**Bricklaying robot for trial sites**

**Who and why**
- The development group of a brickwork contractor builds these wheeled robots for its own trial sites.
- The robot drives along a new wall, spreads the mortar and lays the bricks. People bring both to it.

**The wall**
- Bricks 210 × 100 × 50 mm, up to 4 kg, on 12 mm beds
- Load of fresh mortar: 11 kg at about 2.2 kg/l, sand to 2 mm
- Wall up to 1.0 m high, its middle 0.75 m from the robot's centreline
- One brick with its bed per minute, within 2 mm of the plan

**The site**
- Firm ground that falls up to 5 % in any direction
- Base within 1.4 × 0.7 m; height up to 2.3 m
- Drives at 0.5 m/s or more
- Mass 225 kg
- Eight hours on a charge; the site's chargers are 48 V
- Dry days, dust, splashes of wet mortar
- The site's tracking cameras follow 12 mm reflective balls; they must find the base from the side and from one end

**Safety and care**
- Emergency stop (ISO 13850) at the machine and from a distance; nothing may drop when power goes
- No finger reaches what moves the mortar (ISO 13857)
- What moves the mortar comes out by hand for washing

**Volume and cost**
- 20 a year
- Bought and made parts under €30,000 per machine

**Maker**
- A machine builder with milling, turning, welding, sheet metal work, sawing and an assembly hall. Its suppliers cast, mould, print, extrude, forge, coat and build electronics.

# The design

**What the wall and the ground ask**

1. **Load cases.** The worst load is a full mortar tool: 11 kg in a vessel estimated at 5.5 kg, so 16.5 kg. A 100 mm bed takes two strips of 52 mm, the outer one 26 mm beyond the wall's middle, so the arm must reach 776 mm. I choose 520 + 385 = 905 mm to the wrist. That leaves √(905² − 776²) = 466 mm of travel each way along the wall.

**Two jobs, two cranes**

2. **One crane per tool.** A single crane would change tools twice per brick, within a minute. Carrying both tools on one arm would put 27.5 kg at its end. Two like cranes share their parts and work at the same time.

3. **In line, 516 mm apart.** Each head sweeps about √(140² + 200²) = 244 mm, to the corner of its lift motor's cover, so two heads pass. Side by side, they would overhang the 0.7 m strip.

4. **Arms that swing level.** With a lifting shoulder, the hopper alone would ask 16.5 × 9.81 × 1.055 = 171 N m just to hold still. Level arms leave the weight to bearings, and their motors only accelerate it.

**A mast that turns round its own post**

5. **Fixed steel column, three bearings.** A slewing ring would take the crane's 230 N m at one level. Spread bearings turn it into side loads: even if the lower two, 323 mm apart, took it all, each would see 230 / 0.323 = 712 N. The crane's power and data leads rise in its 42 mm bore. The locking collar floats 0.8 mm, since the aluminium mast outgrows the steel over the 1391 mm from the lowest bearing to the top one: 11 × 10⁻⁶ × 1391 × 30 K = 0.46 mm.

6. **Slotted uprights and folded lattice webs.** Boxes, switches and chain anchors clamp into the slots, so the group can move them between trials.

7. **Belt lift on supported round rails.** A long ball screw would stand in mortar dust. The belt carries about 32.5 kg, 383 N at 1.2 g. The motor gives 0.57 × 25 × 0.9 / 0.0255 = 503 N. The cost aim picks round rails over profile rails.

**Turning the arm cheaply**

8. **Geared steppers and belts.** Strain-wave gears would suit, but six of them would strain the €30,000. Planetary gearboxes with HTD 5M belts do the work. Needs are for a full hopper, up to speed in 0.6 s:

| Axis | Needs | Gives, rounded down |
|---|---|---|
| Slew, 60°/s | 23 kg m² × 1.05 / 0.6 = 40 N m | 0.75 × 75 × 0.85 = 47 N m |
| Elbow, 90°/s | 5 × 1.57 / 0.6 = 13 N m | 0.6 × 50 × 0.85 = 25 N m |
| Wrist, 120°/s | 0.5 × 2.1 / 0.6 = 2 N m | 0.42 × 20 × 0.85 = 7 N m |

   At the slew's peak of 60 N m its belt pulls 60 / 0.119 = 504 N of its 600. A crossed roller bearing of 95 mm takes the elbow's tilting moment of about 100 N m. Links are 2 mm steel shells on 8 mm aluminium floors.

**Handling mortar and bricks**

9. **Auger under the hopper.** It runs with a 4 mm gap, two sand grains, in a stainless liner. Vanes part the outlet into 7.6 mm slots, whose lower ends are about 30 mm from it, and a grid covers the top. Two wing screws free the cap, motor and auger. As they come out, a tongue on the cap leaves a safety switch on the barrel, which cuts the motor's feed.

10. **One moving jaw.** It opens from 92 to 132 mm. At 150 N and a friction of 0.5, two pads hold 150 N against the brick's 39 N. The screw is self-locking.

**Standing still on rough ground**

11. **Skid-steered wheels.** Steered axles would add joints and width. Turning on the spot takes 671 N × 0.8 × 250/345 × 0.19 m = 74 N m per wheel. The 80:1 gearmotors give 90 N m and 0.75 m/s.

12. **Four legs at the corners.** With both loaded arms out to one side, the centre of mass moves about 160 mm; the feet stand 243 mm out. The two loaded legs then take about 1.1 kN each, of 2 kN. A 150 mm stroke, less 83 mm of clearance, leaves 67 mm for levelling.

**Power, leads and stopping**

13. **A 48 V, 40 Ah battery** sits low between the axles. Two buttons and a radio stop open a safety relay, which drops two contactors in series. Wheels, slews, lifts, elbows and wrists have spring brakes; legs and jaw lock by their screws. Computer and sensors stay on.

14. **Leads** pass from the column to a box on the mast, then through an energy chain to the carriage. Free loops pass elbow and wrist.

**Making 20 a year without moulds**

- Sheet parts: laser-cut and folded, many with pressed-in nuts where the sheet is too thin to tap.
- Uprights, cage posts, deck rails: sawn from stock profile.
- Large pulleys, motor and electronics covers, hopper, feeder: printed in nylon powder. Teeth, funnels and bosses come in one piece.
- Column: turned ends welded to a drawn tube; the bearing seats are masked from the paint.
- Motor, bearing and clamp blocks: milled.
- Bought: motors, gearboxes, belts, rails, bearings, wheels, battery, drivers, cameras.

**Order of assembly**

1. Fit gearmotors, axles and converters in the tub, and the battery from below.
2. Slide in the electronics drawers; close the deck; add outriggers, legs and wheels.
3. Bolt down the welded pedestals with their fixed pulleys, and lay the slew belts round them.
4. Build each mast aside, lower it over its column, tension the belt, set the collar.
5. Slide the bearing blocks onto the rails; add head, mast box, carriage and lift belt.
6. Add upper link, elbow, forearm, wrist and tool.
7. Lay the leads and calibrate.

For service the drawers pull out, and the battery comes down on its tray with the legs run out.

**Check against the brief**

- Brick, 4 kg: met; grip 150 N against 39 N.
- Mortar, 11 kg: to be tested. Hopper and feeder hold about 5 l, brim-full. The forearm's roof is estimated at 191 MPa. S235 would leave a margin of 1.23, too little for a hanging load, so the forearm's shell is of S355: 355 / 191 = 1.86. Its pressed-in nuts have to be tried in the harder sheet before release.
- Wall 1.0 m: met; the brick's underside reaches 1.12 m. On low courses the arm must keep off the leg posts and the leads over them, about 560 mm high.
- Wall at 0.75 m: met; 905 mm against 776.
- One brick a minute: to be tested. The bed's 0.27 l takes about 14 s at an estimated 1.2 l/min.
- Within 2 mm: to be tested.
- Fall of 5 %: met; it needs 60 mm of the 67.
- Base: met; 1240 × 620 mm of 1400 × 700, arms not counted.
- Height: met; 2.09 m on its wheels, 2.15 m on full legs, of 2.3 m.
- Speed: met; 0.75 m/s against 0.5.
- Mass 225 kg: **missed**; the estimate is 258 kg. The two cranes with their tools make up about 125 kg of it. Taking out 33 kg would mean new cranes, so I ask the buyer before crane parts are ordered: will 258 kg do?
- Eight hours: to be tested; 1920 Wh allows 240 W on average.
- 48 V charging: met; the socket takes 58 V and 20 A.
- Tracking: met; five 12 mm balls on one side and five at the rear.
- Stops and holding: provided as in 13; the lift's brake holds 1 × 25 / 0.0255 = 980 N against the 32.5 kg's 319 N; proof to ISO 13850 to be tested.
- Finger guard: met with the cap on; the 7.6 mm slots are 30 mm from the auger, where ISO 13857 asks 20, and the grid's 31 mm openings about 270 mm, where it asks 200. Motor and auger come out on a live lead and could turn in the hand, so the cap has its safety switch. It opens within 10 mm of pull, when the cap's 8 mm spigot leaves a gap of only 2 mm.
- Washing: met for cap, motor and auger, which stay on their lead.
- Dry site, dust and splashes: to be tested. Scrapers guard the lift's bearings, but the open masts aren't weatherproof.
- €30,000: not costed; bought and made parts have to be priced before release. Round rails, belt stages, stock profile and mould-free parts serve it.

Trade-offs, and what they leave open:
- The carriage's bearing blocks are only 110 mm apart and take about 1 kN each, so they are wear parts. Their life has to be worked out from the maker's ratings before release; if it is too short, they must stand further apart.
- Changing a slew belt means lifting off the mast.
- With both arms out, high and loaded, the robot is estimated to stand on only 6°, so it levels first. A lock has to keep the arms folded until all four feet bear and a tilt switch reads level. This need is **missed**: how each foot shows that it bears, and how the lock holds off the arms' motors, have to be worked out before release, and so has what a sudden stop in full swing leaves of the 6°.
- The mortar leads lean on the hopper's ring in the last 15° of the wrist's swing. Its rim is bevelled for them, but how they wear there is to be tested; if they chafe, that swing must be cut.

The model doesn't have the lock that keeps the arms folded yet.

design.py (build123d, millimetres) builds the pieces and their assembly, and ends with product, the parts list, where each made piece names the folder of its shop programs. Its other words: bodies: what moves as one, the first standing still; joins: how the copies of a body hold; joints: a tree, each at 0 in the pose drawn; stops: copies that meet at the end of a range; couples: gears, screws, belts and cables; rolls: how it runs on the floor; cables: drawn only; order: each copy with the way it comes from, and how far; show: about six seconds of the product at work; along: threaded on before the wire is fixed; slings: cloth or cord fast to two bodies; yearly: how many are made in a year; spec: the ratings, loads, sizes and flows of such a product; drives: what moves each axis; tools: tool points with their payload. Part 1 of 6:

FILE: design.py
"""Bricklaying robot: a skid-steered base on four levelling legs with two cranes, one for mortar and one for bricks."""

import math
from collections import defaultdict

from build123d import *


PX, NX, PY, NY, UP, DOWN = (1, 0, 0), (-1, 0, 0), (0, 1, 0), (0, -1, 0), (0, 0, 1), (0, 0, -1)
BOTH, ORIGIN = (-1, 1), [(0, 0, 0)]
ON_BASE = (Align.CENTER, Align.CENTER, Align.MIN)
CUT = Mode.SUBTRACT


def corners(x, y, about=(0, 0)):
    return [(about[0] + i * x, about[1] + j * y) for i in BOTH for j in BOTH]


def circle_of(d, count, start=0):
    return [(d / 2 * math.cos(a), d / 2 * math.sin(a)) for a in (math.radians(start + 360 * k / count) for k in range(count))]


def level(points, z):
    return [(x, y, z) for x, y in points]


# ---------------------------------------------------------------- standard sizes
PITCH = {3: 0.5, 4: 0.7, 5: 0.8, 6: 1, 8: 1.25, 10: 1.5, 12: 1.75, 14: 2, 16: 1.5, 20: 1.5}  # coarse, but for the M16 and M20 of the cable glands
CLEAR = {3: 3.4, 4: 4.5, 5: 5.5, 6: 6.6, 8: 9, 10: 11, 12: 13.5, 14: 15.5}
CAP_HEAD = {3: (5.5, 2.5), 4: (7, 3), 5: (8.5, 4), 6: (10, 5), 8: (13, 6), 10: (16, 8)}  # ISO 4762: across, key
BUTTON_HEAD = {3: (5.7, 1.65, 2), 4: (7.6, 2.2, 2.5), 5: (9.5, 2.75, 3), 6: (10.5, 3.3, 4), 8: (14, 4.4, 5)}  # ISO 7380: across, high, key
HEXAGON = {4: (7, 2.8, 3.2), 5: (8, 3.5, 4.7), 6: (10, 4, 5.2), 8: (13, 5.3, 6.8), 10: (16, 6.4, 8.4), 12: (18, 7.5, 10.8), 14: (21, 8.8, 12.8)}  # flats, head, nut
WASHER = {5: (5.3, 10, 1), 6: (6.4, 12, 1.6), 10: (10.5, 20, 2)}  # ISO 7089
LARGE_WASHER = {5: (5.3, 15, 1.6), 6: (6.4, 18, 1.6)}
LOCK_NUT = {5: (7.5, 6.2), 6: (9.4, 7)}  # ISO 7040: collar, high
LOW_HEAD, DOME_NUT = (10, 4, 4), (7.5, 10, 7.5)  # DIN 7984 M6: across, high, key; DIN 1587 M5: dome, high, depth of the thread
CLINCH = {4: (5.4, 7.9, 2), 6: (8.7, 11, 4)}  # self-clinching nut: hole, body, high
SPRING_PIN_HOLE, SPRING_PIN_L = 4.05, 24  # ISO 8752, 4 x 24
SEAT_GRIP = {28: 0.02, 65: 0.03}  # a ball bearing's seat is N7
LEAD_IN, PIN_HOLE = 0.3, 6.2  # an M6 bolt serves as the pin of the idlers and clevises
TAPPING_D, TAPPING_PILOT, TAPPING_CLEAR = 3.5, 2.7, 3.9
SLOT6 = dict(size=20, opening=6.2, lip=1.6, room=11, side=3.4, deep=6, port=5)  # 20 series profile, M5 port
HOLLOW = 8.2  # half the depth of the wide profile's hollow
SLOT8 = dict(size=30, opening=8.2, lip=2.1, room=16.6, side=5, deep=9, port=8)  # 30 series profile, M8 port
BELT_PITCH, BELT_W, BELT_T, BELT_LAND = 5, 15, 1.75, 0.57  # HTD 5M; the belts are drawn without their teeth
PULLEY_FACE, PULLEY_FLANGE, PULLEY_HUB, LONG_HUB = 17, 1.5, 8, 15
PINION_TEETH, SLEW_TEETH, ELBOW_TEETH, WRIST_TEETH, LIFT_TEETH = 20, 150, 100, 80, 32
SLEW_BELT, ELBOW_BELT, WRIST_BELT = 850, 565, 460  # stock lengths
NEMA, GEARBOX_PILOT, SHAFT_D, SHAFT_KEY = 57, 38, 12, (4, 25, 1.5)  # NEMA 23 planetary gearbox; its key: wide, long, proud
GEARBOX_HOLES, LIFT_GEARBOX_HOLES = corners(23.57, 23.57), circle_of(47, 4, 45)  # NEMA 23's square of 47.14; the lift's gearbox has a face flange
MOTOR_PLUG, PLUG_BELOW, CLAMP_PORT = (22, 16, 4), 16, (8, 12)  # the keyed socket: wide, high, deep, and its middle; the port to the gearbox's clamp: d, from the motor
SLEW_MOTOR, LIFT_MOTOR, ELBOW_MOTOR, WRIST_MOTOR = (72, 84), (58, 105), (44, 56), (34, 40)  # lengths of gearbox and motor
BRAKE_D, BRAKE_L = 50, 14  # on the backs of the elbow and wrist motors
JOINT_SHAFT, LIFT_SHAFT, COVER_SCREW_PITCH = 47, 64, 36  # the gearboxes are ordered with long shafts
RAIL_BASE, RAIL_FOOT, RAIL_AXIS, RAIL_D, RAIL_HOLES = 40, 5, 25, 16, 30  # SBR16 supported round rail
BLOCK_TOP, BLOCK_W, BLOCK_L, BLOCK_HOLES = 45, 45, 85, corners(16, 30)  # SBR16LUU block
DRIVER, SWITCH = (110, 66, 32), (88, 56, 28)  # closed-loop motor driver or distributor; network switch
BOARD_L, BOARD_W, BOARD_T, BOARD_HOLES, BOARD_LIFT, BOARD_ROOM = 70, 56, 1.6, corners(31, 24), 6, 20
BOARD_CORNER, BOARD_GUARD_T = 2, 3
SOCKETS = {"supply": (-10, 22.5), "motor": (21, 22.5), "step 1": (-23, -22.5), "step 2": (-5, -22.5), "sensor": (-30, -12), "outlet": (30, 0)}  # their first pins
THIN_T, BRACKET_T, CARRIER_T, COVER_T = 2, 3, 4, 1  # sheet of the small brackets, of what carries drivers and boards, and of the link cover
CAMERA_SIDE, CAMERA_L, CAMERA_HOLES, CAMERA_FOOT = 29, 38, [(-9, 0), (9, 0)], 20


def pitch_r(teeth):
    return teeth * BELT_PITCH / (2 * math.pi)


def tip_r(teeth):
    return pitch_r(teeth) - BELT_LAND


def centres(teeth, length):
    """The distance from a pinion to a pulley at which a belt of this length is taut."""
    big, small, c = pitch_r(teeth), pitch_r(PINION_TEETH), length / 4
    for _ in range(20):
        a = math.asin((big - small) / c)
        c += (length - 2 * c * math.cos(a) - math.pi * (big + small) - 2 * a * (big - small)) / 2
    return round(c, 1)


def ears(size):
    """The two screw holes of a boxed electronic unit."""
    return [(i * (size[0] / 2 - 5), 0) for i in BOTH]


# ---------------------------------------------------------------- pose
MORTAR_POSE = dict(slew=-90, lift=1436, elbow=-74, wrist=164, wrist_middle=76, box=1090)  # in the middle of the wrist's swing the hopper lies opposite the loom's gland
BRICK_POSE = dict(slew=17, lift=1672, elbow=-91.5, wrist=72, wrist_middle=72, box=824)
SLEW_SWING, ELBOW_SWING, WRIST_SWING, LIFT_LOW, LIFT_HIGH = 152, 152, 180, 600, 1840  # the controller halts slews and elbows 2 degrees before their stops
LEG_STROKE, JAW_RANGE = 150, (-14, 26)

# ---------------------------------------------------------------- base
WHEEL_X, WHEEL_Y, TYRE_R, TYRE_W, TYRE_LUGS = 250, 238, 190, 110, 16
RIM_R, RIM_SEAT, RIM_HALF, RIM_DISC, WHEEL_BOLTS = 113, 101, 50, (15, 18), circle_of(100, 4)
WHEEL_TURN = {-1: -20, 1: -5}
TUB_X, TUB_Y, TUB_Z, TUB_H, TUB_T, TUB_LIP = 490, 172, 115, 213, 3, 32
TUB_FLOOR, DECK_Z, DECK_T = TUB_Z + TUB_T, TUB_Z + TUB_H, 10
DECK_TOP = DECK_Z + DECK_T
DECK_RAIL_X, DECK_RAIL_Y, DECK_RAIL_TOP = 500, 160, DECK_TOP + SLOT8["size"]
OUTRIGGER_T, OUTRIGGER_HOLES = 12, [(x, j * DECK_RAIL_Y) for x in (448, 478) for j in BOTH]
MID_SCREW_X, LEG_CABLE_AT, GLAND_D = 75, (412, 100), 16
DECK_HOLES = [(i * x, y) for i in BOTH for x, y in OUTRIGGER_HOLES] + corners(MID_SCREW_X, DECK_RAIL_Y)
HATCH, HATCH_T, HATCH_HOLES = (280, 286), 6, corners(127, 128)
PANEL_H, PANEL_MID, PANEL_SCREW_X, PANEL_SCREW_Z, PANEL_GAP = 196, TUB_Z + TUB_H / 2, TUB_X - 20, (-70, 70), 0.5
DRAWER_T, DRAWER_BACK, DRAWER_HALF, DRAWER_FRONT, DRAWER_SCREWS = 5, 322, 94, 125, corners(112, 60)  # the electrics pull out at both ends
DRAWER_FLOOR, DRAWER_BEND = TUB_FLOOR + DRAWER_T, 8
DRAWER_TAB, GUIDE, GUIDE_X, GUIDE_SCREWS = (30, 9), (160, 14, 12), 403, [(-25, 7), (25, 7)]  # its tabs run under guides, and stop at the end panel
GUIDE_Y = DRAWER_HALF + DRAWER_TAB[1] + PANEL_GAP
HANDLE_Y, HANDLE_SCREWS, HANDLE_FOOT = -70, [(0, -47), (0, 47)], 5.5
ISOLATOR_AT, ISOLATOR_HOLES, ISOLATOR_LEADS = (30, 0), [(-40, 0), (40, 0)], 45  # on the front drawer; the radio stop has this place on the rear one
INLET_AT, INLET_HOLE = (-10, 222), 40
AXLE_D, AXLE_FROM, AXLE_SHOULDER, AXLE_TO, AXLE_END_D = 25, 24, 218, 261, 22
DRIVE_Y, DRIVE_HALF, DRIVE_HOLES = 113, 46, corners(28, 42)  # wheel gearmotor
TORQUE_ARM_L, TORQUE_ARM_T, BUSH, BUSH_GRIP = 105, 5, (8.2, 26, 16), 0.3
DRIVE_KEY, HUB_KEY, HUB_KEY_AT = (8, 7, 40, 4), (6, 6, 36, 3.5), 239.5  # DIN 6885: wide, high, long, depth in the shaft
AXLE_KEYS, AXLE_THREAD, HUB_KEYWAY = ((DRIVE_KEY, DRIVE_Y, AXLE_D), (HUB_KEY, HUB_KEY_AT, AXLE_END_D)), (8, 15), 2.8
FLANGE_BOLTS, FLANGE_T, FLANGE_GRUB = [(-49.5, 0), (49.5, 0)], 14, 30.8  # UCFL205
AXLE_BRACKET_Y, AXLE_BRACKET_T, AXLE_BRACKET_HOLES = 62, 3, corners(52, 12)
HUB_L, HUB_FLANGE_Z, HUB_PILOT, HUB_CAP_T, HUB_CAP_HOLES = 44, (20, 35), 52, 4, circle_of(38, 6)
HUB_WINDOW, HUB_WINDOWS = 28, circle_of(88, 4, 45)
BATTERY, STRAP_T, STRAP_SCREW_X, STRAP_W, STRAP_PAD = (300, 260, 150), 2, 167, 60, (5, 3.5)  # the pad free and squeezed
POLE_X, POLE_Y, POLE_SUNK = 80, 64, 14
TRAY, TRAY_T, TRAY_SCREWS = (372, 316), 4, [(x, j * 146) for x in (-150, 0, 150) for j in BOTH]  # the battery drops out on it
CATCHES, CATCH_L, CATCH_T = corners(TRAY[0] / 2 + 8, 100), 24, 4
# Boxed units: size, place, the way of their length, the way that they face
UNITS = {"Computer": ((176, 100, 58), (-374, 0, DRAWER_FLOOR), PY, UP), "Router": ((84, 48, 34), (-454, -46, DRAWER_FLOOR), PY, UP),
         "Leg driver": ((84, 46, 34), (-454, 46, DRAWER_FLOOR), PY, UP), "Fuse box": ((172, 86, 40), (370, 0, DRAWER_FLOOR), PY, UP),
         "Contactor": ((84, 46, 70), (440, 46, DRAWER_FLOOR), NY, UP), "Second contactor": ((84, 46, 70), (440, -46, DRAWER_FLOOR), NY, UP),
         "Safety relay": ((112, 64, 23), (TUB_X, -50, 238), DOWN, NX),
         "Converter": ((176, 74, 32), (80, TUB_Y - TUB_T, 232), NX, NY), "Logic converter": ((110, 66, 32), (-80, TUB_Y - TUB_T, 232), NX, NY)}
UNIT_BASE, UNIT_LEDGE, TERMINAL_PITCH = 2.5, (12, 8), 16
MARKER_BAR, MARKER_HOLES, MARKER_PEG, MARKER_D = (200, 30, 20), [(-40, 0), (40, 0)], 30, 12
MARKER_PEGS = [(-88, 6), (-55, -8), (18, 6), (64, -8), (80, 8)]
MARKER_SHELF_Z, MARKER_SIDE_AT, MARKER_END_X, MARKER_RISER = 343, (-16, -266), 506, 20
OUTRIGGER_FACE = MARKER_END_X + 16
STOP_BOX, STOP_BOX_HOLES, STOP_GLAND_Z = (68, 53), corners(27, 20), 22  # two emergency stops, both on the base and clear of the lifts
SIDE_STOP_Y, SIDE_STOP_Z, SIDE_GLAND_AT = 250, 325, (16, 298)  # one faces up between the wheels
END_STOP_AT, STOP_PLATE_T, STOP_PLATE_SCREWS = (30, 357), 5, (-76, 76)  # one faces back from the rear outrigger, over the drawer
END_GLAND_AT = (-LEG_CABLE_AT[0], 60)

# ---------------------------------------------------------------- legs: x points outward, from the foot
LEG_X, LEG_Y, LEG_FOOT_Z = 551, 241, 83
LEG_PLATE_X, LEG_PLATE_T, LEG_PLATE_Z, LEG_PLATE_H, LEG_PLATE_HALF = -26, 4, 128, 400, 84
LEG_RAIL_Y, LEG_RAIL_ROWS, LEG_BLOCK_Z = 44, [-180, -90, 0, 90, 180], (172, 322)
LEG_MID = LEG_PLATE_Z + LEG_PLATE_H / 2
POST_X, POST_T, POST_Z, POST_H, POST_SCREW_Y = LEG_PLATE_X - BLOCK_TOP, 8, TUB_Z - OUTRIGGER_T, 404, (-34, 0, 34)
POST_SCREW_Z = (TUB_Z - OUTRIGGER_T / 2, DECK_RAIL_TOP + OUTRIGGER_T / 2)
PIN_OFF, PIN_TOP, ACTUATOR_L, ACTUATOR_OFF = BLOCK_TOP / 2, 465, 255, 56
CLEVIS, CLEVIS_SCREWS = (30, 34, 4), (18, 32)  # stock channel; screws from the pin
GUARD_Y, GUARD_D, GUARD_L = 67, 44, 390
FOOT_BRACKET_H, FOOT_BRACKET_T, FOOT_BRACKET_BEND, FOOT_STUD = 90, 6, 10, 25
FOOT_TUBE, FOOT_TUBE_WALL = 18, 2.5

# ---------------------------------------------------------------- mast: x points along the arm, heights are from the floor
MAST_X = 258
PEDESTAL, PEDESTAL_T, PEDESTAL_BOLTS = 230, 8, corners(92, 92)
GUSSET_H, GUSSET_T, COLUMN_FLANGE_T = 50, 6, 8
COLUMN_D, COLUMN_PLAY, COLUMN_TUBE, COLUMN_WALL, COLUMN_TOP = 50, 0.03, 48, 1.5, 2018  # only the bearings' seats are as thick as COLUMN_D
COLUMN_BOSS, COLUMN_BORE, COLUMN_JOINTS, COLUMN_SPIGOT = 63, 42, (785, 1800), (44.8, 8)
COLUMN_FLANGE_Z = DECK_TOP + PEDESTAL_T + GUSSET_H
SLEW_PULLEY_Z, SLEW_PULLEY_WEB, SLEW_PULLEY_HOLES = COLUMN_FLANGE_Z + COLUMN_FLANGE_T, 10, circle_of(104, 4, 45)  # between the gussets
SLEW_PINS = circle_of(104, 2, 20)
SLEW_BELT_Z, SLEW_MOTOR_X = SLEW_PULLEY_Z + 10.5, -centres(SLEW_TEETH, SLEW_BELT)
MAST_BEARING, MAST_SHOULDER = (50, 54.8, 65, 7), 60  # 6810: bore, parting of the rings, outside, width
MAST_SEAT, WELD_ROOM = MAST_BEARING[2] - SEAT_GRIP[MAST_BEARING[2]], 6
COLLAR_FLOAT = 0.8  # over the top bearing, since the warm mast grows more than its column
STOP_PIN, SLEW_STOP_R, ELBOW_STOP_R, ELBOW_GROOVE = (8.4, 13, 10), 86, 62, (15, 13)  # a stop pin is an M8 screw in a sleeve
FOOT_Z, PLATE_T, BULKHEAD_Z, HEAD_Z, HEAD_T = 432, 12, (755, 1823), 2012, 10
MAST_Z, HEAD_TOP = FOOT_Z + PLATE_T, HEAD_Z + HEAD_T
UPRIGHT_L, UPRIGHT_Y, FRONT_X, REAR_X, FRONT_W = HEAD_Z - MAST_Z, 72, 61, -56, 50
GAP_FROM, GAP_TO, MAST_FACE, MAST_SIDE, MAST_INNER = REAR_X + 10, FRONT_X - FRONT_W / 2, FRONT_X + FRONT_W / 2, UPRIGHT_Y + 10, UPRIGHT_Y - 10
PORTS = [(x, j * UPRIGHT_Y) for x in (REAR_X, FRONT_X - RAIL_HOLES / 2, FRONT_X + RAIL_HOLES / 2) for j in BOTH]
WEB_T, WEB_FLANGE, WEB_CELL, WEB_STAGGER = 3, 18, 105, 7
# Lattice webs: middle height, length, cells, and from the middle the screws of the side webs and of the cross webs; none takes over 200 N
LOW_WEB = (602, 236, 2, {"side": [28 * k - 92 for k in range(8)], "cross": [56 * k - 78 for k in range(4)]})
HIGH_WEB = (1280, 1000, 9, {kind: [WEB_CELL * (k - 4.5) + j * WEB_STAGGER for k in range(10)] for kind, j in (("side", -1), ("cross", 1))})
CORNER_BLOCK, CORNER_SCREW_Z, RAIL_REST = 24, -7, (30, 20, 30)
SLEEVE_D, SLEEVE_BORE, UPPER_SLEEVE_L, TIE_ROD_L = 70, 60, 132, 350
TIE_RODS, SLEEVE_SCREWS = [(0, -70), (0, 70)], [(0, -48), (0, 48)]
MAST_RAIL_Z, MAST_RAIL_L, MAST_RAIL_ROWS, NUT_STRIP = 1240, 1530, [150 * k for k in range(-5, 6)], (10, 4, 2.4)
BELT_X = 115  # the toothed face of the run that carries the carriage
IDLER_X, IDLER_Z, IDLER_HALF, IDLER_BRACKET_T, IDLER_SCREW_Z = BELT_X - tip_r(PINION_TEETH), 462, 13, 3, (-10, 10)
LIFT_X, LIFT_Z = BELT_X - 2 * tip_r(PINION_TEETH) + tip_r(LIFT_TEETH), HEAD_TOP + 32
ROLLER_R, ROLLER_Z, ROLLER_HALF = 21, 1986, 22  # a third larger than the smallest pulley, as a back idler has to be
ROLLER_X = BELT_X + BELT_T + ROLLER_R
CHEEK_Y, CHEEK_T, CHEEK_X, CHEEK_SCREW_X, HANGER_T = 20, 14, (76, 156), (82, 150), 10
CHEEK_MID = CHEEK_Y + CHEEK_T / 2
LIFT_BEARING, LIFT_SHOULDER, PILOT_SEAT = (12, 17.1, 28, 8), 24, GEARBOX_PILOT + 0.05  # 6001
LIFT_SEAT = LIFT_BEARING[2] - SEAT_GRIP[LIFT_BEARING[2]]
CROWN_H, CROWN_T, CROWN_POSTS = 52, 4, [(0, -44), (0, 44)]
CROWN_HOLE, TRUNK_LEADS, SADDLE = 32, {"trunk": (10, 0), "data": (5, 10)}, (-32, 17, 24)  # a lead: d, y; the saddle: x, z, d
HEAD_BOARD_AT, DRIVER_BOX_AT, DRIVER_BOX = (117, -74), (-38, 140), (57, 88, 130)
DRIVER_BOX_TOP_HOLES, DRIVER_BOX_BOSSES = [(30, -25), (30, 25)], [(-39, -100), (39, -40)]
BOX_WINDOW, LOOM_HOLE = (64, 44, 12), 25
DRIVER_BOX_MID, GROMMET, GROMMET_AT = -68, (20, 26, 2.5), (43, -24)
GROMMET_HOLES = {6: (-4, 7), 7: (3, -6), 4: (5, 5)}  # by the diameter of the cable
SLEW_DRIVER_X, HOOD_X, HOOD_H, HOOD_T, HOOD_SCREW_Z = -106, -148, 70, 3, (12, 56)
GUARD_SCREWS = [(-22, -37), (-22, 37)]
BOX_X, BOX_Y, BOX, BOX_PLATE_T = REAR_X - 40, 20, (57, 260, 226), CARRIER_T
BOX_BLOCK_Z, BOX_BLOCK_L, BOX_BLOCK_SCREWS, BOX_BOSSES = 69, 54, (-12, 12), [(-122, 30), (122, 30)]
BOX_UNITS = [("Motor driver", DRIVER, (-76, 6), 90), ("Motor driver", DRIVER, (76, 6), 90), ("Distributor", DRIVER, (0, 6), 90), ("Network switch", SWITCH, (-20, -80), 180)]
BOX_BOARD_AT, BOX_GLAND = (66, -80), (20, 86)
STOP_BLOCK, SWITCH_AT, SWITCH_SCREW = 20, (0, -20, 4), 7
SENSOR_Z, CHAIN_ANCHOR_Z, CHAIN_SCREW_Z = 1960, 1215, (-10, 10)
CHAIN_X, CHAIN_W, CHAIN_DEEP, CHAIN_R, CHAIN_L, CHAIN_LINK, CHAIN_PLATE_T = -4, 36, 16, 48, 935, 17, 5
CHAIN_STANDOFF, CHAIN_END_Z, CHAIN_END_L, CHAIN_END_SCREWS = 15, -16, 16, (-7, 7)  # the pivoting bracket at the carriage

# ---------------------------------------------------------------- arm
SHIM_T = 1  # picked from 0.2 to 2 for each block, to suit the folded carriage
CARRIAGE_X, CARRIAGE_Y, CARRIAGE_H, CARRIAGE_T, CARRIAGE_BLOCK_Z = 100, MAST_SIDE + BLOCK_TOP + SHIM_T, 236, 8, 55
CARRIAGE_FACE, CARRIAGE_BEND = CARRIAGE_X + CARRIAGE_T, 14
SCRAPER_SCREWS = [(CARRIAGE_X + CARRIAGE_T / 2, 100), (44, CARRIAGE_Y + CARRIAGE_T / 2)]
CLAMP_Z, CLAMP, CLAMP_HOLES, CLAMP_PLATE_T = 98, (44, 36), corners(15, 11), 4
CLAMP_BLOCK_W, CLAMP_BOLTS = 84, [(-33, 0), (33, 0)]
CLAMP_H, CLAMP_GROOVE = BELT_X - CARRIAGE_FACE + BELT_T - 0.04, BELT_W + 1
CLAMP_TEETH, TOOTH_ROOM = [BELT_PITCH * k for k in range(-3, 4)], (3.3, 2.2)
STOP_BLOCK_L = HEAD_Z - LIFT_HIGH - CARRIAGE_H / 2
ROOT_BAR, ROOT_SCREW_Y, ROOT_SCREW_Z, CHAIN_BRACKET_X = (40, 30, 108), 72, (-42, 0, 42), (FRONT_X - 16, FRONT_X + 16)
UPPER_L, FOREARM_L, FLOOR_T, SHELL_T, SHELL_LIP, END_T = 520, 385, 8, 2, 24, 3
# Links: from, to, half width, height, screws of the floor, screws of the ends
UPPER = dict(x=(118, 592), half=96, high=128, floor=(165, 233, 301, 390, 428, 466, 504, 542, 580), rows=(-40, -17, 17, 40))  # the floor's two foremost pairs of screws share the elbow's pull
FOREARM = dict(x=(-48, 450), half=71, high=92, floor=(0, 50, 160, 240, 282, 315, 348, 381, 428), rows=(-27, 0, 27))
END_SCREW = 18  # from a shell's end
ROOT_Y, ROOT_HOLES = UPPER["half"] - SHELL_T - ROOT_BAR[1] / 2, [(j * ROOT_SCREW_Y, FLOOR_T / 2 + z) for j in BOTH for z in ROOT_SCREW_Z]
UPPER_BAYS = [(146, 205, "\\"), (205, 274, "/"), (274, 352, "/"), (352, 432, "\\"), (432, 504, "\\"), (504, 563, "/")]
FOREARM_BAYS = [(-2, 72, "X"), (72, 146, "/"), (146, 228, "X"), (228, 300, "X"), (300, 372, "\\"), (372, 424, "/")]
ELBOW_MOTOR_X, WRIST_MOTOR_X = UPPER_L - centres(ELBOW_TEETH, ELBOW_BELT), FOREARM_L - centres(WRIST_TEETH, WRIST_BELT)
TENSION_SLOT, ELBOW_PIN_AT = 3, (UPPER_L - ELBOW_STOP_R, 0)
RING_BORE, RING_PITCH, RING_D, RING_W, RING_SUNK = 35, 66, 95, 15, 2  # bolted crossed roller bearing
RING_SEAT, RING_WINDOW = RING_D + 0.04, RING_PITCH + 4
RING_INNER_HOLES, RING_OUTER_HOLES = circle_of(45, 8), circle_of(83, 8)
JOINT_DROP, JOINT_PLATE_T, JOINT_BELT_Z, DRUM_HOLES = 45, 12, -17, circle_of(112, 3)
JOINT_STACK, JOINT_HUB_L = JOINT_DROP + JOINT_PLATE_T, JOINT_DROP - RING_W + RING_SUNK
ELBOW_DRUM, WRIST_DRUM, DRUM_PINS = 140, 122, circle_of(112, 3, 60)[::2]
DRUM_NUT, DRUM_NUT_Z, DRUM_NUT_PLAY = (8, 18, 4), 3, 0.3  # flat nuts, slid into the drum from outside
ELBOW_PLATE_HOLES, ELBOW_PLATE_PINS = corners(51, 57, (13, 0)), [(66, -40), (66, 40)]  # close to the shell's sides
CHORD_X, CHORD_Z = [210 + 91 * k for k in range(4)], (15, 116)
TOOL_GLAND_AT, TOOL_GLAND_D = (248, 34), 20  # set back, so that the tool plate's tail passes the loom
JOINER, JOINER_AT = (26, 14, 28), (219, 107)  # inside the upper link's side (x, z), on the first hole of its top chord
FOLD_SENSOR, FOLD_SENSOR_AT, FOLD_SENSOR_HOLES = (22, 12, 21), (276, -78), [(-7, 0), (7, 0)]
LINK_COVER_HOLES = [(x, j * 80) for x in (150, 560) for j in BOTH]
LOOM_IN, LOOM_OUT = (186, 86), (-61, 54)  # where the arm's loom passes the upper link's side (x, z) and end (y, z)
ROOF_LOOM_AT, ROOF_HOLE = (272, 45), 22  # where it enters the mortar crane's forearm
CAMERA_BRACKET_AT, CAMERA_BRACKET_W, CAMERA_BRACKET_HOLES = (404, 48), 90, [(-28, 6), (28, 6)]
COVER_END, COVER_Y = UPPER["x"][1] + 3, UPPER["half"] + 4

# ---------------------------------------------------------------- gripper: z = 0 is the forearm's underside
CAGE_PLATE_T, CAGE_POST_L, CAGE_POSTS, DISC_HOLES = 8, 265, corners(61, 61), corners(30, 30)
CAGE_HALF, CAGE_TOP = 76, -JOINT_STACK - CAGE_PLATE_T
CAGE_FLOOR = CAGE_TOP - CAGE_POST_L
BRACE_RUN, BRACE_ENDS, BRACE_T = 122, (CAGE_FLOOR + 27, CAGE_TOP - 13), 3
BRACE_L = math.hypot(BRACE_RUN, BRACE_ENDS[1] - BRACE_ENDS[0])
CAGE_PANEL_Y, CAGE_PANEL_HOLES, CAGE_SWITCH_Z, CAGE_BOARD_Z = 20, [(-20, 66), (20, 66)], 158, 56
FLAG_HOLES = [(-98, -12), (-98, 12)]
BEAM_X, BEAM, BEAM_BOLTS, BEAM_CAMERA_X, BEAM_EYE_X = (-88, 156), (40, 50, 3), [(-45, 0), (45, 0)], 138, -22
BEAM_TOP, BEAM_EYE_HOLES = CAGE_FLOOR - CAGE_PLATE_T, corners(14, 9)
NECKS, NECK, NECK_L, BED_T = [(0, 0), (104, 0)], (20, 30), 55, 12
BED_TOP = BEAM_TOP - BEAM[1] - NECK_L
SLIDE_BLOCK_X, SLIDE_BLOCK_HOLES, SLIDE_H = (196, 240), corners(10, 12.5), 16  # miniature rail 15
SLIDE_L, SLIDE_SCREW_X, SLIDER = 150, (-60, -20, 20, 60), (20, 20)
JAW_X, JAW_T, JAW_DROP, PAD, FIXED_JAW_X, FIXED_JAW_HOLES = 290, 6, 40, (4, 70, 30), 176, [(152, -12), (152, 12)]
FIXED_JAW_T, JAW_SCREW_Z = 5, SLIDE_H + SLIDER[1] / 2 + 3
GRIP_ACTUATOR_AT, GRIP_ACTUATOR_HOLES = (34, -44, 31), [(54, -44), (124, -44)]
BED_CAMERA_AT, RANGER_AT = (6, -28), (-38, -6)

# ---------------------------------------------------------------- mortar tool: z = 0 is the forearm's underside
HOPPER_Y, HOPPER_ARM_H, HOPPER_ARM_T, HOPPER_RING_T = -150, 36, 3, 12  # 11 kg of mortar bend the ring's tail so that the gate sinks 0.4
HOPPER_ARM_HOLES, HOPPER_TAIL_HOLES = corners(51, 50, (0, 45)), corners(20, 45, (0, 45))
HOPPER_TOP = -JOINT_STACK - HOPPER_ARM_H - HOPPER_RING_T
HOPPER_H, HOPPER_SIDE, HOPPER_WALL, HOPPER_LIP, HOPPER_BOLTS = 212, 160, 3, 8, corners(73, 73)
THROAT, THROAT_FLANGE, THROAT_BOLTS, THROAT_T = (116, 124), (144, 164), corners(61, 71), 10
FEEDER_TOP = HOPPER_TOP - HOPPER_H
AUGER_Z, AUGER_D, AUGER_CORE, AUGER_LEAD, AUGER_L, AUGER_SHAFT = -84, 48, 20, 32, 96, 10
AUGER_PIN_Z, AUGER_SOCKET, FLIGHT_L, FEED_SEAL, SEAL_GRIP = -15, (10.1, 33), 80, (AUGER_SHAFT, 22, 7), 0.3
LINER_D, LINER_BORE, LINER_INLET, LINER_CUT = 60, 56, (10, 60), 12  # a gap of two sand grains; behind the inlet it is closed for more than a lead
CAP_SPIGOT, O_RING, O_RING_GROOVE = (55.6, 8), (50, 3), (51, 4)
HOPPER_RIB, HOPPER_BOSS, RING_CHAMFER = 26, HOPPER_SIDE / 2 + 11, 2
VIBRATOR_AT, VIBRATOR_HOLES, VIBRATOR_FOOT = (-HOPPER_BOSS, HOPPER_RIB, -122), [(0, -42), (0, 42)], 4  # on a side, out of the loom's way
CLIP_AT, CLIP_BORE, CLIP_W, CLIP_T, CLIP_REACH = (HOPPER_RIB, HOPPER_BOSS, -164), 17, 14, 2, 17  # holds the loom to the hopper's back
INSERT_L = {4: 8, 5: 10}  # brass heat-set inserts, in holes 1 wider than their threads
FEEDER_BACK, FEEDER_CAP_T, FEEDER_CAP_HOLES, FEED_MOTOR_HOLES, FEED_GEARBOX_L = 22, 10, [(-40, 33), (40, -33)], corners(20, 20), 34
CHUTE_Y, CHUTE_Z, NOZZLE_H, NOZZLE_HOLES = -100, -138, 45, [(-36, 0), (36, 0)]
CHUTE_W, VANES, VANE_T, VANE_H = 52, 4, 3.5, 18  # slots of 7.6, more than 20 from the auger, stop a finger (ISO 13857)
CAP_SWITCH, CAP_SWITCH_AT, CAP_SWITCH_HOLES = (58, 30, 22), (-43, FEEDER_BACK - 8, AUGER_Z), [(28, 0), (50, 0)]  # beside the barrel; its tongue is on the cap
CAP_SWITCH_BOSSES = [(CAP_SWITCH_AT[0], CAP_SWITCH_AT[1] - along, AUGER_Z) for along, _ in CAP_SWITCH_HOLES]
CAP_TONGUE_X, CAP_TONGUE_SCREWS, CAP_TONGUE_FOOT, CAP_TONGUE_L = CAP_SWITCH_AT[0] - CAP_SWITCH[2] / 2, [(0, -9), (0, 9)], 5, 26


# ================================================================ features, used inside BuildPart
def aim(point, way):
    return Plane(origin=point, z_dir=way).location


def block(x0, x1, y0, y1, z0, z1, mode=Mode.ADD):
    with Locations(((x0 + x1) / 2, (y0 + y1) / 2, (z0 + z1) / 2)):
        Box(abs(x1 - x0), abs(y1 - y0), abs(z1 - z0), mode=mode)


def rounds(d, points, way, length, mode=Mode.ADD):
    with Locations(*[aim(p, way) for p in points]):
        Cylinder(d / 2, length, align=ON_BASE, mode=mode)


def holes(d, points, way, depth):
    rounds(d, points, way, depth, CUT)


def tapped(d, points, way, depth):
    """Blind threads; the core is drilled three pitches deeper."""
    holes(d, points, way, depth)
    holes(round(d - PITCH[d], 1), points, way, depth + 3 * PITCH[d])


def seat(d, depth, at=(0, 0, 0), way=UP):
    """A bore with a lead-in, for a bearing or a pilot."""
    holes(d, [at], way, depth)
    with Locations(aim(at, way)):
        Cone(d / 2 + LEAD_IN, d / 2, LEAD_IN, align=ON_BASE, mode=CUT)


def nut_holes(nuts, t):
    """The holes of self-clinching nuts, given as (thread, points, the way that they stand on the sheet)."""
    for d, points, way in nuts:
        holes(CLINCH[d][0], points, -Vector(way), t)


def turned(profile, mode=Mode.ADD):
    """Revolves an outline of (radius, z) about z."""
    with BuildSketch(Plane.XZ, mode=Mode.PRIVATE) as section:
        Polygon(*profile, align=None)
    revolve(section.sketch, Axis.Z, mode=mode)


def outline(points, radius=0, plane=Plane.XY):
    with BuildSketch(plane, mode=Mode.PRIVATE) as shape:
        Polygon(*points, align=None)
        if radius:
            fillet(shape.vertices(), radius)
    return shape.sketch


def pad(w, h, radius, at=(0, 0, 0)):
    with BuildSketch(Plane(origin=at), mode=Mode.PRIVATE) as shape:
        RectangleRounded(w, h, radius)
    return shape.sketch


def folded(line, t, plane, radius=None):
    """The section of a sheet whose middle follows the line, with square bends; their inside radius is one thickness unless given."""
    radius = radius or t
    line = [Vector(p) for p in line]
    ways = [(b - a).normalized() for a, b in zip(line, line[1:])]
    lefts = [Vector(-w.Y, w.X) * (t / 2) for w in ways]
    shifts = [lefts[0], *(a + b for a, b in zip(lefts, lefts[1:])), lefts[-1]]
    with BuildSketch(plane, mode=Mode.PRIVATE) as section:
        Polygon(*[p + s for p, s in zip(line, shifts)], *[p - s for p, s in zip(line, shifts)][::-1], align=None)
        for p, s, a, b in zip(line[1:], shifts[1:], ways, ways[1:]):
            inward = s if a.cross(b).Z > 0 else -s
            fillet(section.vertices().sort_by_distance(p + inward)[0], radius)
            fillet(section.vertices().sort_by_distance(p - inward)[0], radius + t)
    return section.sketch


def lattice(bays, low, high, bar, plane, corner=2):
    """The triangular windows of a truss. A bay is (from, to, its diagonals); bars of one width stand between the windows."""
    faces = []
    for start, end, kind in bays:
        a, b, c, d = Vector(start, low), Vector(end, low), Vector(end, high), Vector(start, high)
        m = (a + c) / 2
        for p, q, r in {"/": [(a, b, c), (a, c, d)], "\\": [(a, b, d), (b, c, d)], "X": [(a, b, m), (b, c, m), (c, d, m), (d, a, m)]}[kind]:
            u, v, w = (q - r).length, (r - p).length, (p - q).length
            centre, inradius = (p * u + q * v + r * w) / (u + v + w), (q - p).cross(r - p).length / (u + v + w)
            faces += outline([centre + (k - centre) * (1 - bar / 2 / inradius) for k in (p, q, r)], corner, plane).faces()
    return faces


def slotted(series, width=None):
    """The section of a slotted aluminium profile; with a width along x it has two cells and a hollow between them."""
    s, width = series, width or series["size"]
    half, reach = s["size"] / 2, (width - s["size"]) / 2
    floor = s["room"] / 2 - s["deep"] + s["side"]
    side = [(s["opening"] / 2, half + 1), (s["opening"] / 2, half - s["lip"]), (s["room"] / 2, half - s["lip"]), (s["room"] / 2, half - s["side"]), (floor, half - s["deep"])]
    slot = outline(side + [(-x, y) for x, y in side[::-1]])
    with BuildSketch(mode=Mode.PRIVATE) as section:
        RectangleRounded(width, s["size"], 1.5)
        with Locations(*[Location((i * reach, 0), turn) for i in BOTH for turn in (0, 180, -90 * i)]):
            add(slot, mode=CUT)
        with Locations(*{(i * reach, 0) for i in BOTH}):
            Circle(round(s["port"] - PITCH[s["port"]], 1) / 2, mode=CUT)
        if reach:
            wall = [(reach - 7.1, -HOLLOW), (reach - 7.1, -6), (reach - 4, -2.9), (reach - 4, 2.9), (reach - 7.1, 6), (reach - 7.1, HOLLOW)]
            Polygon(*wall, *[(-x, -y) for x, y in wall], align=None, mode=CUT)
    return section.sketch


def toothed(teeth, z):
    """The section of an HTD 5M pulley."""
    with BuildSketch(Plane.XY.offset(z), mode=Mode.PRIVATE) as section:
        Circle(tip_r(teeth))
        with PolarLocations(tip_r(teeth) - 0.55, teeth):
            Circle(1.65, mode=CUT)
    return section.sketch


def wrapped(wheels):
    """The face inside a taut line that runs anticlockwise round wheels (x, y, radius); it passes a negative radius on the other side."""
    normals = [math.atan2(b[1] - a[1], b[0] - a[0]) - math.acos((a[2] - b[2]) / math.dist(a[:2], b[:2])) for a, b in zip(wheels, wheels[1:] + wheels[:1])]
    on = lambda w, n: (w[0] + w[2] * math.cos(n), w[1] + w[2] * math.sin(n))
    edges = []
    for k, w in enumerate(wheels):
        come, go = normals[k - 1], normals[k]
        middle = come + (go - come) % math.tau / 2 if w[2] > 0 else come - (come - go) % math.tau / 2
        edges += [Edge.make_three_point_arc(on(w, come), on(w, middle), on(w, go)), Edge.make_line(on(w, go), on(wheels[(k + 1) % len(wheels)], go))]
    return Face(Wire(edges))


# ================================================================ standard parts
def socket(key, z, depth):
    with BuildSketch(Plane.XY.offset(z), mode=Mode.PRIVATE) as hexagon:
        RegularPolygon(key / 2, 6, major_radius=False)
    extrude(hexagon.sketch, -depth, mode=CUT)


def make_cap_screw(d, length):
    across, key = CAP_HEAD[d]
    with BuildPart() as screw:
        turned([(0, -length), (d / 2, -length), (d / 2, 0), (across / 2, 0), (across / 2, 0.9 * d), (across / 2 - 0.1 * d, d), (0, d)])
        socket(key, d, 0.55 * d)
    return screw.part


def make_low_head_screw(d, length):
    across, high, key = LOW_HEAD
    with BuildPart() as screw:
        turned([(0, -length), (d / 2, -length), (d / 2, 0), (across / 2, 0), (across / 2, high - 0.4), (across / 2 - 0.4, high), (0, high)])
        socket(key, high, 0.75 * high)
    return screw.part


def make_button_screw(d, length):
    across, high, key = BUTTON_HEAD[d]
    with BuildPart() as screw:
        turned([(0, -length), (d / 2, -length), (d / 2, 0), (across / 2, 0), (across / 2, 0.2 * high), (0.4 * across, 0.65 * high), (0.65 * key, high), (0, high)])
        socket(key, high, 0.7 * high)
    return screw.part


def make_hex_bolt(d, length):
    flats, high, _ = HEXAGON[d]
    with BuildPart() as bolt:
        with BuildSketch():
            RegularPolygon(flats / 2, 6, major_radius=False)
        extrude(amount=high)
        rounds(d, [(0, 0, 0)], DOWN, length)
    return bolt.part


def make_tapping_screw(length):
    r = TAPPING_D / 2
    with BuildPart() as screw:
        turned([(0, -length), (0.35, -length), (r, 2.8 - length), (r, 0), (3.3, 0), (3.3, 1.7), (2.2, 2.9), (0, 2.9)])
        block(-1.8, 1.8, -0.4, 0.4, 1.5, 3, CUT)
        block(-0.4, 0.4, -1.8, 1.8, 1.5, 3, CUT)
    return screw.part


def make_set_screw(d, length):
    with BuildPart() as screw:
        rounds(d, [(0, 0, 0)], DOWN, length)
        socket(d / 2, 0, 0.4 * length)
    return screw.part


def make_wing_screw(d, length):
    with BuildPart() as screw:
        turned([(0, -length), (d / 2, -length), (d / 2, 0), (5.5, 0), (4.5, 6.5), (0, 6.5)])
        half = [(4.5, 0.5), (14, 7), (11, 14), (3, 6)]
        extrude(outline(half + [(-x, z) for x, z in half[::-1]], 2, Plane.XZ), 1.4, both=True)
    return screw.part


def make_insert(d):
    with BuildPart() as brass:
        rounds(d + 1, ORIGIN, DOWN, INSERT_L[d])
        holes(d, ORIGIN, DOWN, INSERT_L[d])
    return brass.part


def make_o_ring():
    bore, cord = O_RING
    with BuildPart() as ring:
        Torus((bore + cord) / 2, cord / 2)
    return ring.part


def make_nut(d):
    flats, _, high = HEXAGON[d]
    with BuildPart() as nut:
        with BuildSketch():
            RegularPolygon(flats / 2, 6, major_radius=False)
            Circle(d / 2, mode=CUT)
        extrude(amount=high)
    return nut.part


def make_ring(bore, outside, length):
    """A washer, a spacer, a seal or a tube."""
    with BuildPart() as ring:
        turned([(bore / 2, 0), (outside / 2, 0), (outside / 2, length), (bore / 2, length)])
    return ring.part


def make_race(back, track, width, ridge):
    balls = [(track / 2, width / 2 + ridge), (track / 2 + ridge, width / 2), (track / 2, width / 2 - ridge)] if ridge else []
    with BuildPart() as ring:
        turned([(back / 2, 0), (back / 2, width), (track / 2, width), *balls, (track / 2, 0)])
    return ring.part


def make_inner_race(bearing, ridge=0):
    bore, parting, _, width = bearing
    return make_race(bore, parting, width, ridge)


def make_outer_race(bearing, ridge=0):
    _, parting, outside, width = bearing
    return make_race(outside, parting + 0.1, width, ridge)


def make_lock_nut(d):
    (flats, _, high), (collar, top) = HEXAGON[d], LOCK_NUT[d]
    with BuildPart() as nut:
        with BuildSketch():
            RegularPolygon(flats / 2, 6, major_radius=False)
        extrude(amount=high)
        turned([(0, high), (collar / 2, high), (0.425 * collar, top), (0, top)])
        holes(d, ORIGIN, UP, top)
    return nut.part


def make_dome_nut(d):
    (flats, _, _), (dome, high, deep) = HEXAGON[d], DOME_NUT
    with BuildPart() as nut:
        rounds(dome, ORIGIN, UP, high)
        fillet(nut.edges().group_by(Axis.Z)[-1], dome / 2 - 0.5)
        with BuildSketch():
            RegularPolygon(flats / 2, 6, major_radius=False)
        extrude(amount=0.8 * d)
        holes(d, ORIGIN, UP, deep)
    return nut.part


def make_drum_nut():
    with BuildPart() as nut:
        Box(*DRUM_NUT, align=ON_BASE)
        holes(4, ORIGIN, UP, DRUM_NUT[2])
    return nut.part


def make_clinch_nut(d):
    shank, body, high = CLINCH[d]
    with BuildPart() as nut:
        turned([(d / 2, -0.9), (shank / 2, -0.9), (shank / 2, 0), (body / 2, 0), (body / 2, high), (d / 2, high)])
    return nut.part


def make_spring_pin():
    # It springs to 4.4 when free; drawn as driven and without its slit
    r, long = SPRING_PIN_HOLE / 2 + 0.015, SPRING_PIN_L
    with BuildPart() as pin:
        turned([(r - 0.8, 0), (r - 0.2, 0), (r, 0.7), (r, long - 0.7), (r - 0.2, long), (r - 0.8, long)])
    return pin.part


def make_rod(d, length):
    with BuildPart() as rod:
        rounds(d, [(0, 0, 0)], DOWN, length)
    return rod.part


def make_hammer_nut(series, d):
    """Drawn turned and tight; the slot runs along x, and z = 0 is the profile's face."""
    across, along, thick, top = series["room"] - 1, series["opening"] - 0.4, series["deep"] / 2 - 0.1, -series["lip"]
    with BuildPart() as nut:
        with BuildSketch(Plane.XY.offset(top)):
            SlotOverall(across, along, rotation=90)
        extrude(amount=-thick)
        turned([(0, 0), (across / 2 + 1, 0), (across / 2 + 1, top - thick + 2.8), (across / 2 - 2.8, top - thick - 1), (0, top - thick - 1)], Mode.INTERSECT)
        rounds(along, [(0, 0, top)], UP, series["lip"] - 0.4)
        holes(d, [(0, 0, 0)], DOWN, series["deep"])
    return nut.part


def make_nut_strip():
    """As deep as the slot lets it be; its face to the slot's lips lies on y = 0."""
    wide, thick, bevel = NUT_STRIP
    half = [(wide / 2, 0), (wide / 2, bevel - thick), (wide / 2 - bevel, -thick)]
    with BuildPart() as strip:
        extrude(outline(half[::-1] + [(-x, y) for x, y in half]), MAST_RAIL_L / 2, both=True)
        holes(5, [(0, 0, z) for z in MAST_RAIL_ROWS], NY, thick)
    return strip.part


def make_key(size):
    wide, high, long, _ = size
    with BuildPart() as key:
        with BuildSketch(Plane.XZ):
            SlotOverall(long, wide, rotation=90)
        extrude(amount=high)
    return key.part


# ================================================================ bought units
def make_tyre():
    half = TYRE_W / 2
    lug = [(-30, -5), (-14, -5), (14, 30), (26, half), (11, half), (0, 33)]
    with BuildPart() as lugs:
        sides = [(k, 3 + (n + k / 4) * 360 / TYRE_LUGS) for n in range(TYRE_LUGS) for k in BOTH]
        sections = [(outline([(y, k * z) for y, z in lug], 0, Plane.YZ.offset(TYRE_R - 44)).face().rotate(Axis.Z, turn), turn) for k, turn in sides]
        add([Solid.extrude(section, Vector(50, 0, 0).rotate(Axis.Z, turn)) for section, turn in sections])
        crown = [(TYRE_R, 14), (TYRE_R - 4, 36), (TYRE_R - 12, half - 1), (TYRE_R - 30, half - 1), (TYRE_R - 38, half - 8)]
        turned(crown + [(r, -z) for r, z in crown[::-1]], Mode.INTERSECT)
    with BuildPart() as tyre:
        with BuildSketch(Plane.XZ):
            with BuildLine():
                Polyline((RIM_R, RIM_HALF - 4), (RIM_SEAT, RIM_HALF - 4), (RIM_SEAT, 4 - RIM_HALF), (RIM_R, 4 - RIM_HALF))
                for k in BOTH:
                    ThreePointArc((RIM_R, k * (RIM_HALF - 4)), (140, k * half), (TYRE_R - 22, k * 44))
                Polyline((TYRE_R - 22, 44), (TYRE_R - 14, 20), (TYRE_R - 14, -20), (TYRE_R - 22, -44))
            make_face()
        revolve(axis=Axis.Z)
        add(lugs.part)
        turned([(RIM_SEAT - 1, -36), (RIM_R, -36), (135, -44), (148, -40), (151, 0), (148, 40), (135, 44), (RIM_R, 36), (RIM_SEAT - 1, 36)], CUT)  # the air
    return tyre.part


def make_rim():
    lip = [(RIM_SEAT - 9, 24), (RIM_SEAT, 30), (RIM_SEAT, RIM_HALF - 4), (RIM_R, RIM_HALF - 4), (RIM_R, RIM_HALF), (RIM_R - 5, RIM_HALF), (RIM_R - 7, RIM_HALF - 1.5),
           (RIM_SEAT - 2.5, RIM_HALF - 1.5), (RIM_SEAT - 2.5, 31.5), (RIM_SEAT - 11.5, 25.5)]
    back, face = RIM_DISC
    disc = [(RIM_SEAT - 11.5, face + 3), (78, face + 3), (72, face), (HUB_PILOT / 2 + 0.2, face), (HUB_PILOT / 2 + 0.2, back), (73, back), (79, back + 3), (RIM_SEAT - 11.5, back + 3)]
    with BuildPart() as rim:
        turned(lip + disc + [(r, -z) for r, z in lip[::-1]])
        holes(CLEAR[10], level(WHEEL_BOLTS, back), UP, face - back)
        rounds(7, [(-66, 66, 27)], (0.4, -0.4, 0.8), 24)  # the valve
    return rim.part


def make_flange_housing():
    with BuildPart() as housing:
        with BuildSketch():
            Circle(34)
            with Locations(*FLANGE_BOLTS):
                Circle(15.5)
            Polygon((-55, -14.4), (-12.7, -31.5), (12.7, -31.5), (55, -14.4), (55, 14.4), (12.7, 31.5), (-12.7, 31.5), (-55, 14.4), align=None)
        extrude(amount=FLANGE_T)
        turned([(0, FLANGE_T), (32, FLANGE_T), (31, 27), (0, 27)])
        holes(33.8, [(0, 0, 0)], UP, 27)
        holes(16, level(FLANGE_BOLTS, 0), UP, FLANGE_T)
    return housing.part


def make_flange_insert():
    with BuildPart() as ring:
        turned([(AXLE_D / 2, 1.7), (16.85, 1.7), (16.85, 35.8), (AXLE_D / 2, 35.8)])
        holes(6, [(0, 0, FLANGE_GRUB)], PY, 20)
    return ring.part


def make_wheel_gearmotor():
    """Worm gearbox about y, with the motor and its brake along x."""
    with BuildPart() as unit:
        extrude(outline([(-52, -54), (52, -54), (52, 82), (-52, 82)], 14, Plane.XZ), 30, both=True)
        rounds(18, [(x, -DRIVE_HALF, z) for x, z in DRIVE_HOLES], PY, 2 * DRIVE_HALF)
        rounds(50, [(52, 0, 50)], PX, 14)
        extrude(outline(corners(29, 29)[:2] + corners(29, 29)[:1:-1], 7, Plane.YZ).moved(Pos(66, 0, 50)), 125, dir=PX)
        rounds(54, [(191, 0, 50)], PX, 32)
        holes(40.1, [(0, -30, 0)], PY, 60)
        for j in BOTH:
            holes(8, [(x, j * DRIVE_HALF, z) for x, z in DRIVE_HOLES], (0, -j, 0), 16)
    return unit.part

def make_wheel_quill():
    with BuildPart() as quill:
        turned([(AXLE_D / 2 + 0.01, -42), (20, -42), (20, 42), (AXLE_D / 2 + 0.01, 42)])
        block(-DRIVE_KEY[0] / 2, DRIVE_KEY[0] / 2, -AXLE_D / 2 - 3.3, 0, -42, 42, CUT)
        holes(6, [(0, 0, -36)], PY, 20)
    return quill.part


def make_battery():
    long, wide, high = BATTERY
    with BuildPart() as pack:
        extrude(pad(long, wide, 10), high)
        chamfer(pack.edges().group_by(Axis.Z)[-1], 4)
        for j in BOTH:
            block(POLE_X - 20, long, j * POLE_Y - 20, j * POLE_Y + 20, high - POLE_SUNK, high, CUT)
            rounds(18, [(POLE_X, j * POLE_Y, high - POLE_SUNK)], UP, 10)  # terminal
            block(-50, 50, j * (wide / 2 - 18), j * wide, high - 48, high - 18, CUT)  # grip
    return pack.part


def make_boxed_unit(size, rows=(-1,)):
    """A driver, converter, relay or computer: a ribbed case on a base with two ears, and a row of plug-in terminals along one side or both."""
    (long, wide, high), (ledge, sunk) = size, UNIT_LEDGE
    with BuildPart() as unit:
        extrude(pad(long, wide, 2), UNIT_BASE)
        block(10 - long / 2, long / 2 - 10, -wide / 2, wide / 2, UNIT_BASE, high)
        for j in rows:
            block(16 - long / 2, long / 2 - 16, j * wide / 2, j * (wide / 2 - ledge), high - sunk, high, CUT)
        for k in range(3):
            block(10 - long / 2, long / 2 - 10, 8 * k - 2, 8 * k + 1, high - 3, high, CUT)
        holes(CLEAR[4], level(ears(size), 0), UP, UNIT_BASE)
    return unit.part


def make_distributor():
    """Its blade fuses stand in a well beside the terminals."""
    high = DRIVER[2]
    with BuildPart() as unit:
        add(make_boxed_unit(DRIVER))
        block(-40, 40, -8, 24, high - 6, high, CUT)
        with Locations((0, 8, high - 6)), GridLocations(8, 0, 9, 1):
            Box(4, 16, 5, align=ON_BASE)
    return unit.part


def make_stop_box():
    """Its back lies on z = 0; the gland is at +y."""
    side, high = STOP_BOX
    with BuildPart() as box:
        extrude(pad(side, side, 6), high)
        chamfer(box.edges().group_by(Axis.Z)[-1], 2)
        rounds(19, [(0, side / 2, STOP_GLAND_Z)], PY, 16)
        holes(22, [(0, 0, high)], DOWN, 40)
        holes(4, level(STOP_BOX_HOLES, 0), UP, 9)
    return box.part


def make_stop_button():
    with BuildPart() as button:
        turned([(0, -40), (11, -40), (11, 0), (14.7, 0), (14.7, 11), (10, 11), (10, 20), (20, 20), (20, 32), (14, 39), (0, 39)])
    return button.part


def make_radio_stop():
    with BuildPart() as case:
        extrude(pad(100, 130, 8), 36)
        chamfer(case.edges().group_by(Axis.Z)[-1], 3)
        holes(5, level(ISOLATOR_HOLES, 0), UP, 10)
    return case.part


def make_handle():
    """A bridge along y."""
    reach = HANDLE_SCREWS[1][1]
    with BuildPart() as handle:
        half = [(reach - 10, 28), (reach - 8, 0), (reach + 9, 0), (reach + 5, 38)]
        extrude(outline(half + [(-y, z) for y, z in half[::-1]], 2, Plane.YZ), 10, both=True)
        holes(CLEAR[5], level(HANDLE_SCREWS, 0), UP, HANDLE_FOOT)
        holes(9.5, level(HANDLE_SCREWS, HANDLE_FOOT), UP, 38)
    return handle.part


def make_isolator():
    with BuildPart() as case:
        extrude(pad(112, 150, 26), 44)
        fillet(case.edges().group_by(Axis.Z)[-1], 10)
        rounds(48, [(0, 0, 44)], UP, 5)
        block(-6, 6, -26, 26, 49, 62)  # the handle
        holes(5, level(ISOLATOR_HOLES, 0), UP, 10)
    return case.part


def make_charge_inlet():
    r = INLET_HOLE / 2
    with BuildPart() as inlet:
        turned([(0, -24), (r, -24), (r, 0), (36, 0), (36, 14), (44, 14), (44, 19), (38, 21), (38, 29), (44, 31), (44, 36), (30, 39), (0, 39)])
    return inlet.part


def make_battery_pad():
    with BuildPart() as foam:
        Box(BATTERY[0] - 20, STRAP_W, STRAP_PAD[0], align=ON_BASE)
    return foam.part


def make_marker():
    with BuildPart() as marker:
        turned([(0, -8), (2, -8), (2, 0), (4.5, 0), (4.5, 3), (2.5, 7), (2.5, MARKER_PEG), (0, MARKER_PEG)])
        with Locations((0, 0, MARKER_PEG)):
            Sphere(MARKER_D / 2)
    return marker.part


def make_round_rail(length, rows, hole):
    """Runs along z; its base lies on y = 0."""
    with BuildPart() as rail:
        with BuildSketch():
            half = [(RAIL_BASE / 2, 0), (RAIL_BASE / 2, RAIL_FOOT), (9, RAIL_FOOT), (4, RAIL_AXIS - 6)]
            Polygon(*half, *[(-x, y) for x, y in half[::-1]], align=None)
            with Locations((0, RAIL_AXIS)):
                Circle(RAIL_D / 2)
        extrude(amount=length / 2, both=True)
        holes(hole, [(i * RAIL_HOLES / 2, 0, z) for i in BOTH for z in rows], PY, RAIL_FOOT)
    return rail.part


def make_rail_block():
    with BuildPart() as runner:
        with BuildSketch():
            Polygon((BLOCK_W / 2, 12), (BLOCK_W / 2, BLOCK_TOP), (-BLOCK_W / 2, BLOCK_TOP), (-BLOCK_W / 2, 12), (-10, 12), (-5, RAIL_AXIS - 5), (5, RAIL_AXIS - 5), (10, 12), align=None)
            with Locations((0, RAIL_AXIS)):
                Circle(RAIL_D / 2 + 0.04, mode=CUT)
        extrude(amount=BLOCK_L / 2, both=True)
        holes(5, [(x, BLOCK_TOP, z) for x, z in BLOCK_HOLES], NY, 12)
    return runner.part


def make_leg_actuator():
    """The rear pin lies along y at the origin; the rod points down and the motor stands at +x."""
    with BuildPart() as housing:
        with BuildSketch(Plane.XY.offset(-14)):
            with Locations((ACTUATOR_OFF / 2, 0)):
                SlotCenterToCenter(ACTUATOR_OFF, 43)
        extrude(amount=-42)
        fillet(housing.edges().filter_by(Plane.XY), 2.5)
        block(-10, 10, -10, 10, -14, 0)
        rounds(20, [(0, -10, 0)], PY, 20)
        holes(6.2, [(0, -10, 0)], PY, 20)
        rounds(33, [(0, 0, -56)], DOWN, ACTUATOR_L - 73)
        rounds(36, [(0, 0, 17 - ACTUATOR_L)], UP, 14)  # cap with the wiper
        rounds(39, [(ACTUATOR_OFF, 0, -56)], DOWN, 86)  # motor
        holes(20.2, [(0, 0, -56)], DOWN, ACTUATOR_L)
    return housing.part


def make_leg_rod():
    with BuildPart() as rod:
        turned([(0, -58), (10, -58), (10, -ACTUATOR_L - 8), (8, -ACTUATOR_L - 10), (0, -ACTUATOR_L - 10)])
        holes(6.2, [(0, -10, -ACTUATOR_L)], PY, 20)
    return rod.part


def make_levelling_foot():
    with BuildPart() as foot:
        turned([(0, 0), (29, 0), (29, 4), (11, 16), (8, 22), (8, 28), (6, 28), (6, 168), (5, 169), (0, 169)])
    return foot.part


def make_gearbox(size, screws=GEARBOX_HOLES):
    """Its flange lies on z = 0, and the shaft points down."""
    long, (port, below) = size[0], CLAMP_PORT
    with BuildPart() as gearbox:
        extrude(pad(NEMA, NEMA, 5), 12)
        rounds(NEMA - 3, [(0, 0, 12)], UP, long - 12)
        extrude(pad(NEMA, NEMA, 5, (0, 0, long)), -0.35 * long)
        rounds(GEARBOX_PILOT, [(0, 0, 0)], DOWN, 2)
        holes(SHAFT_D + 0.06, [(0, 0, -2)], UP, 22.5)
        holes(5, level(screws, 0), UP, 11)
        for way in (PX, PY):
            holes(port, [Vector(0, 0, long - min(below, 0.18 * long)) - Vector(way) * NEMA / 2], way, 6)
    return gearbox.part


def make_motor(size):
    (z, long), (wide, high, deep) = size, MOTOR_PLUG
    with BuildPart() as motor:
        with BuildSketch(Plane.XY.offset(z)) as section:
            Rectangle(NEMA, NEMA)
            chamfer(section.vertices(), 6)
        extrude(amount=long)
        chamfer(motor.edges().group_by(Axis.Z)[-1], 1)
        with Locations((0, -NEMA / 2, z + long - PLUG_BELOW)):
            Box(wide, 2 * deep, high, mode=CUT)  # keyed socket
        holes(3, [(i * COVER_SCREW_PITCH / 2, 0, z + long) for i in BOTH], DOWN, 7)
    return motor.part


def make_motor_plug():
    """Its nose, at +y, enters the motor's socket; the lead leaves downward."""
    wide, high, deep = MOTOR_PLUG
    with BuildPart() as plug:
        block(-wide / 2, wide / 2, -13, deep, -high / 2, high / 2)
        block(-7, 7, -13, -4, -high / 2 - 12, 0)
        chamfer(plug.edges().filter_by(Axis.Z).group_by(Axis.Y)[0], 1)
    return plug.part


def make_brake(size):
    with BuildPart() as brake:
        rounds(BRAKE_D, [(0, 0, sum(size))], UP, BRAKE_L)
        chamfer(brake.edges().group_by(Axis.Z)[-1], 1)
    return brake.part


def make_gearbox_shaft(length, belt_z):
    """With its key, on the +y side."""
    wide, long, proud = SHAFT_KEY
    with BuildPart() as shaft:
        turned([(0, 20), (SHAFT_D / 2, 20), (SHAFT_D / 2, 0.5 - length), (SHAFT_D / 2 - 0.5, -length), (0, -length)])
        with BuildSketch(Plane.XZ):
            with Locations((0, belt_z - 3)):
                SlotOverall(long, wide, rotation=90)
        extrude(amount=-SHAFT_D / 2 - proud)
    return shaft.part
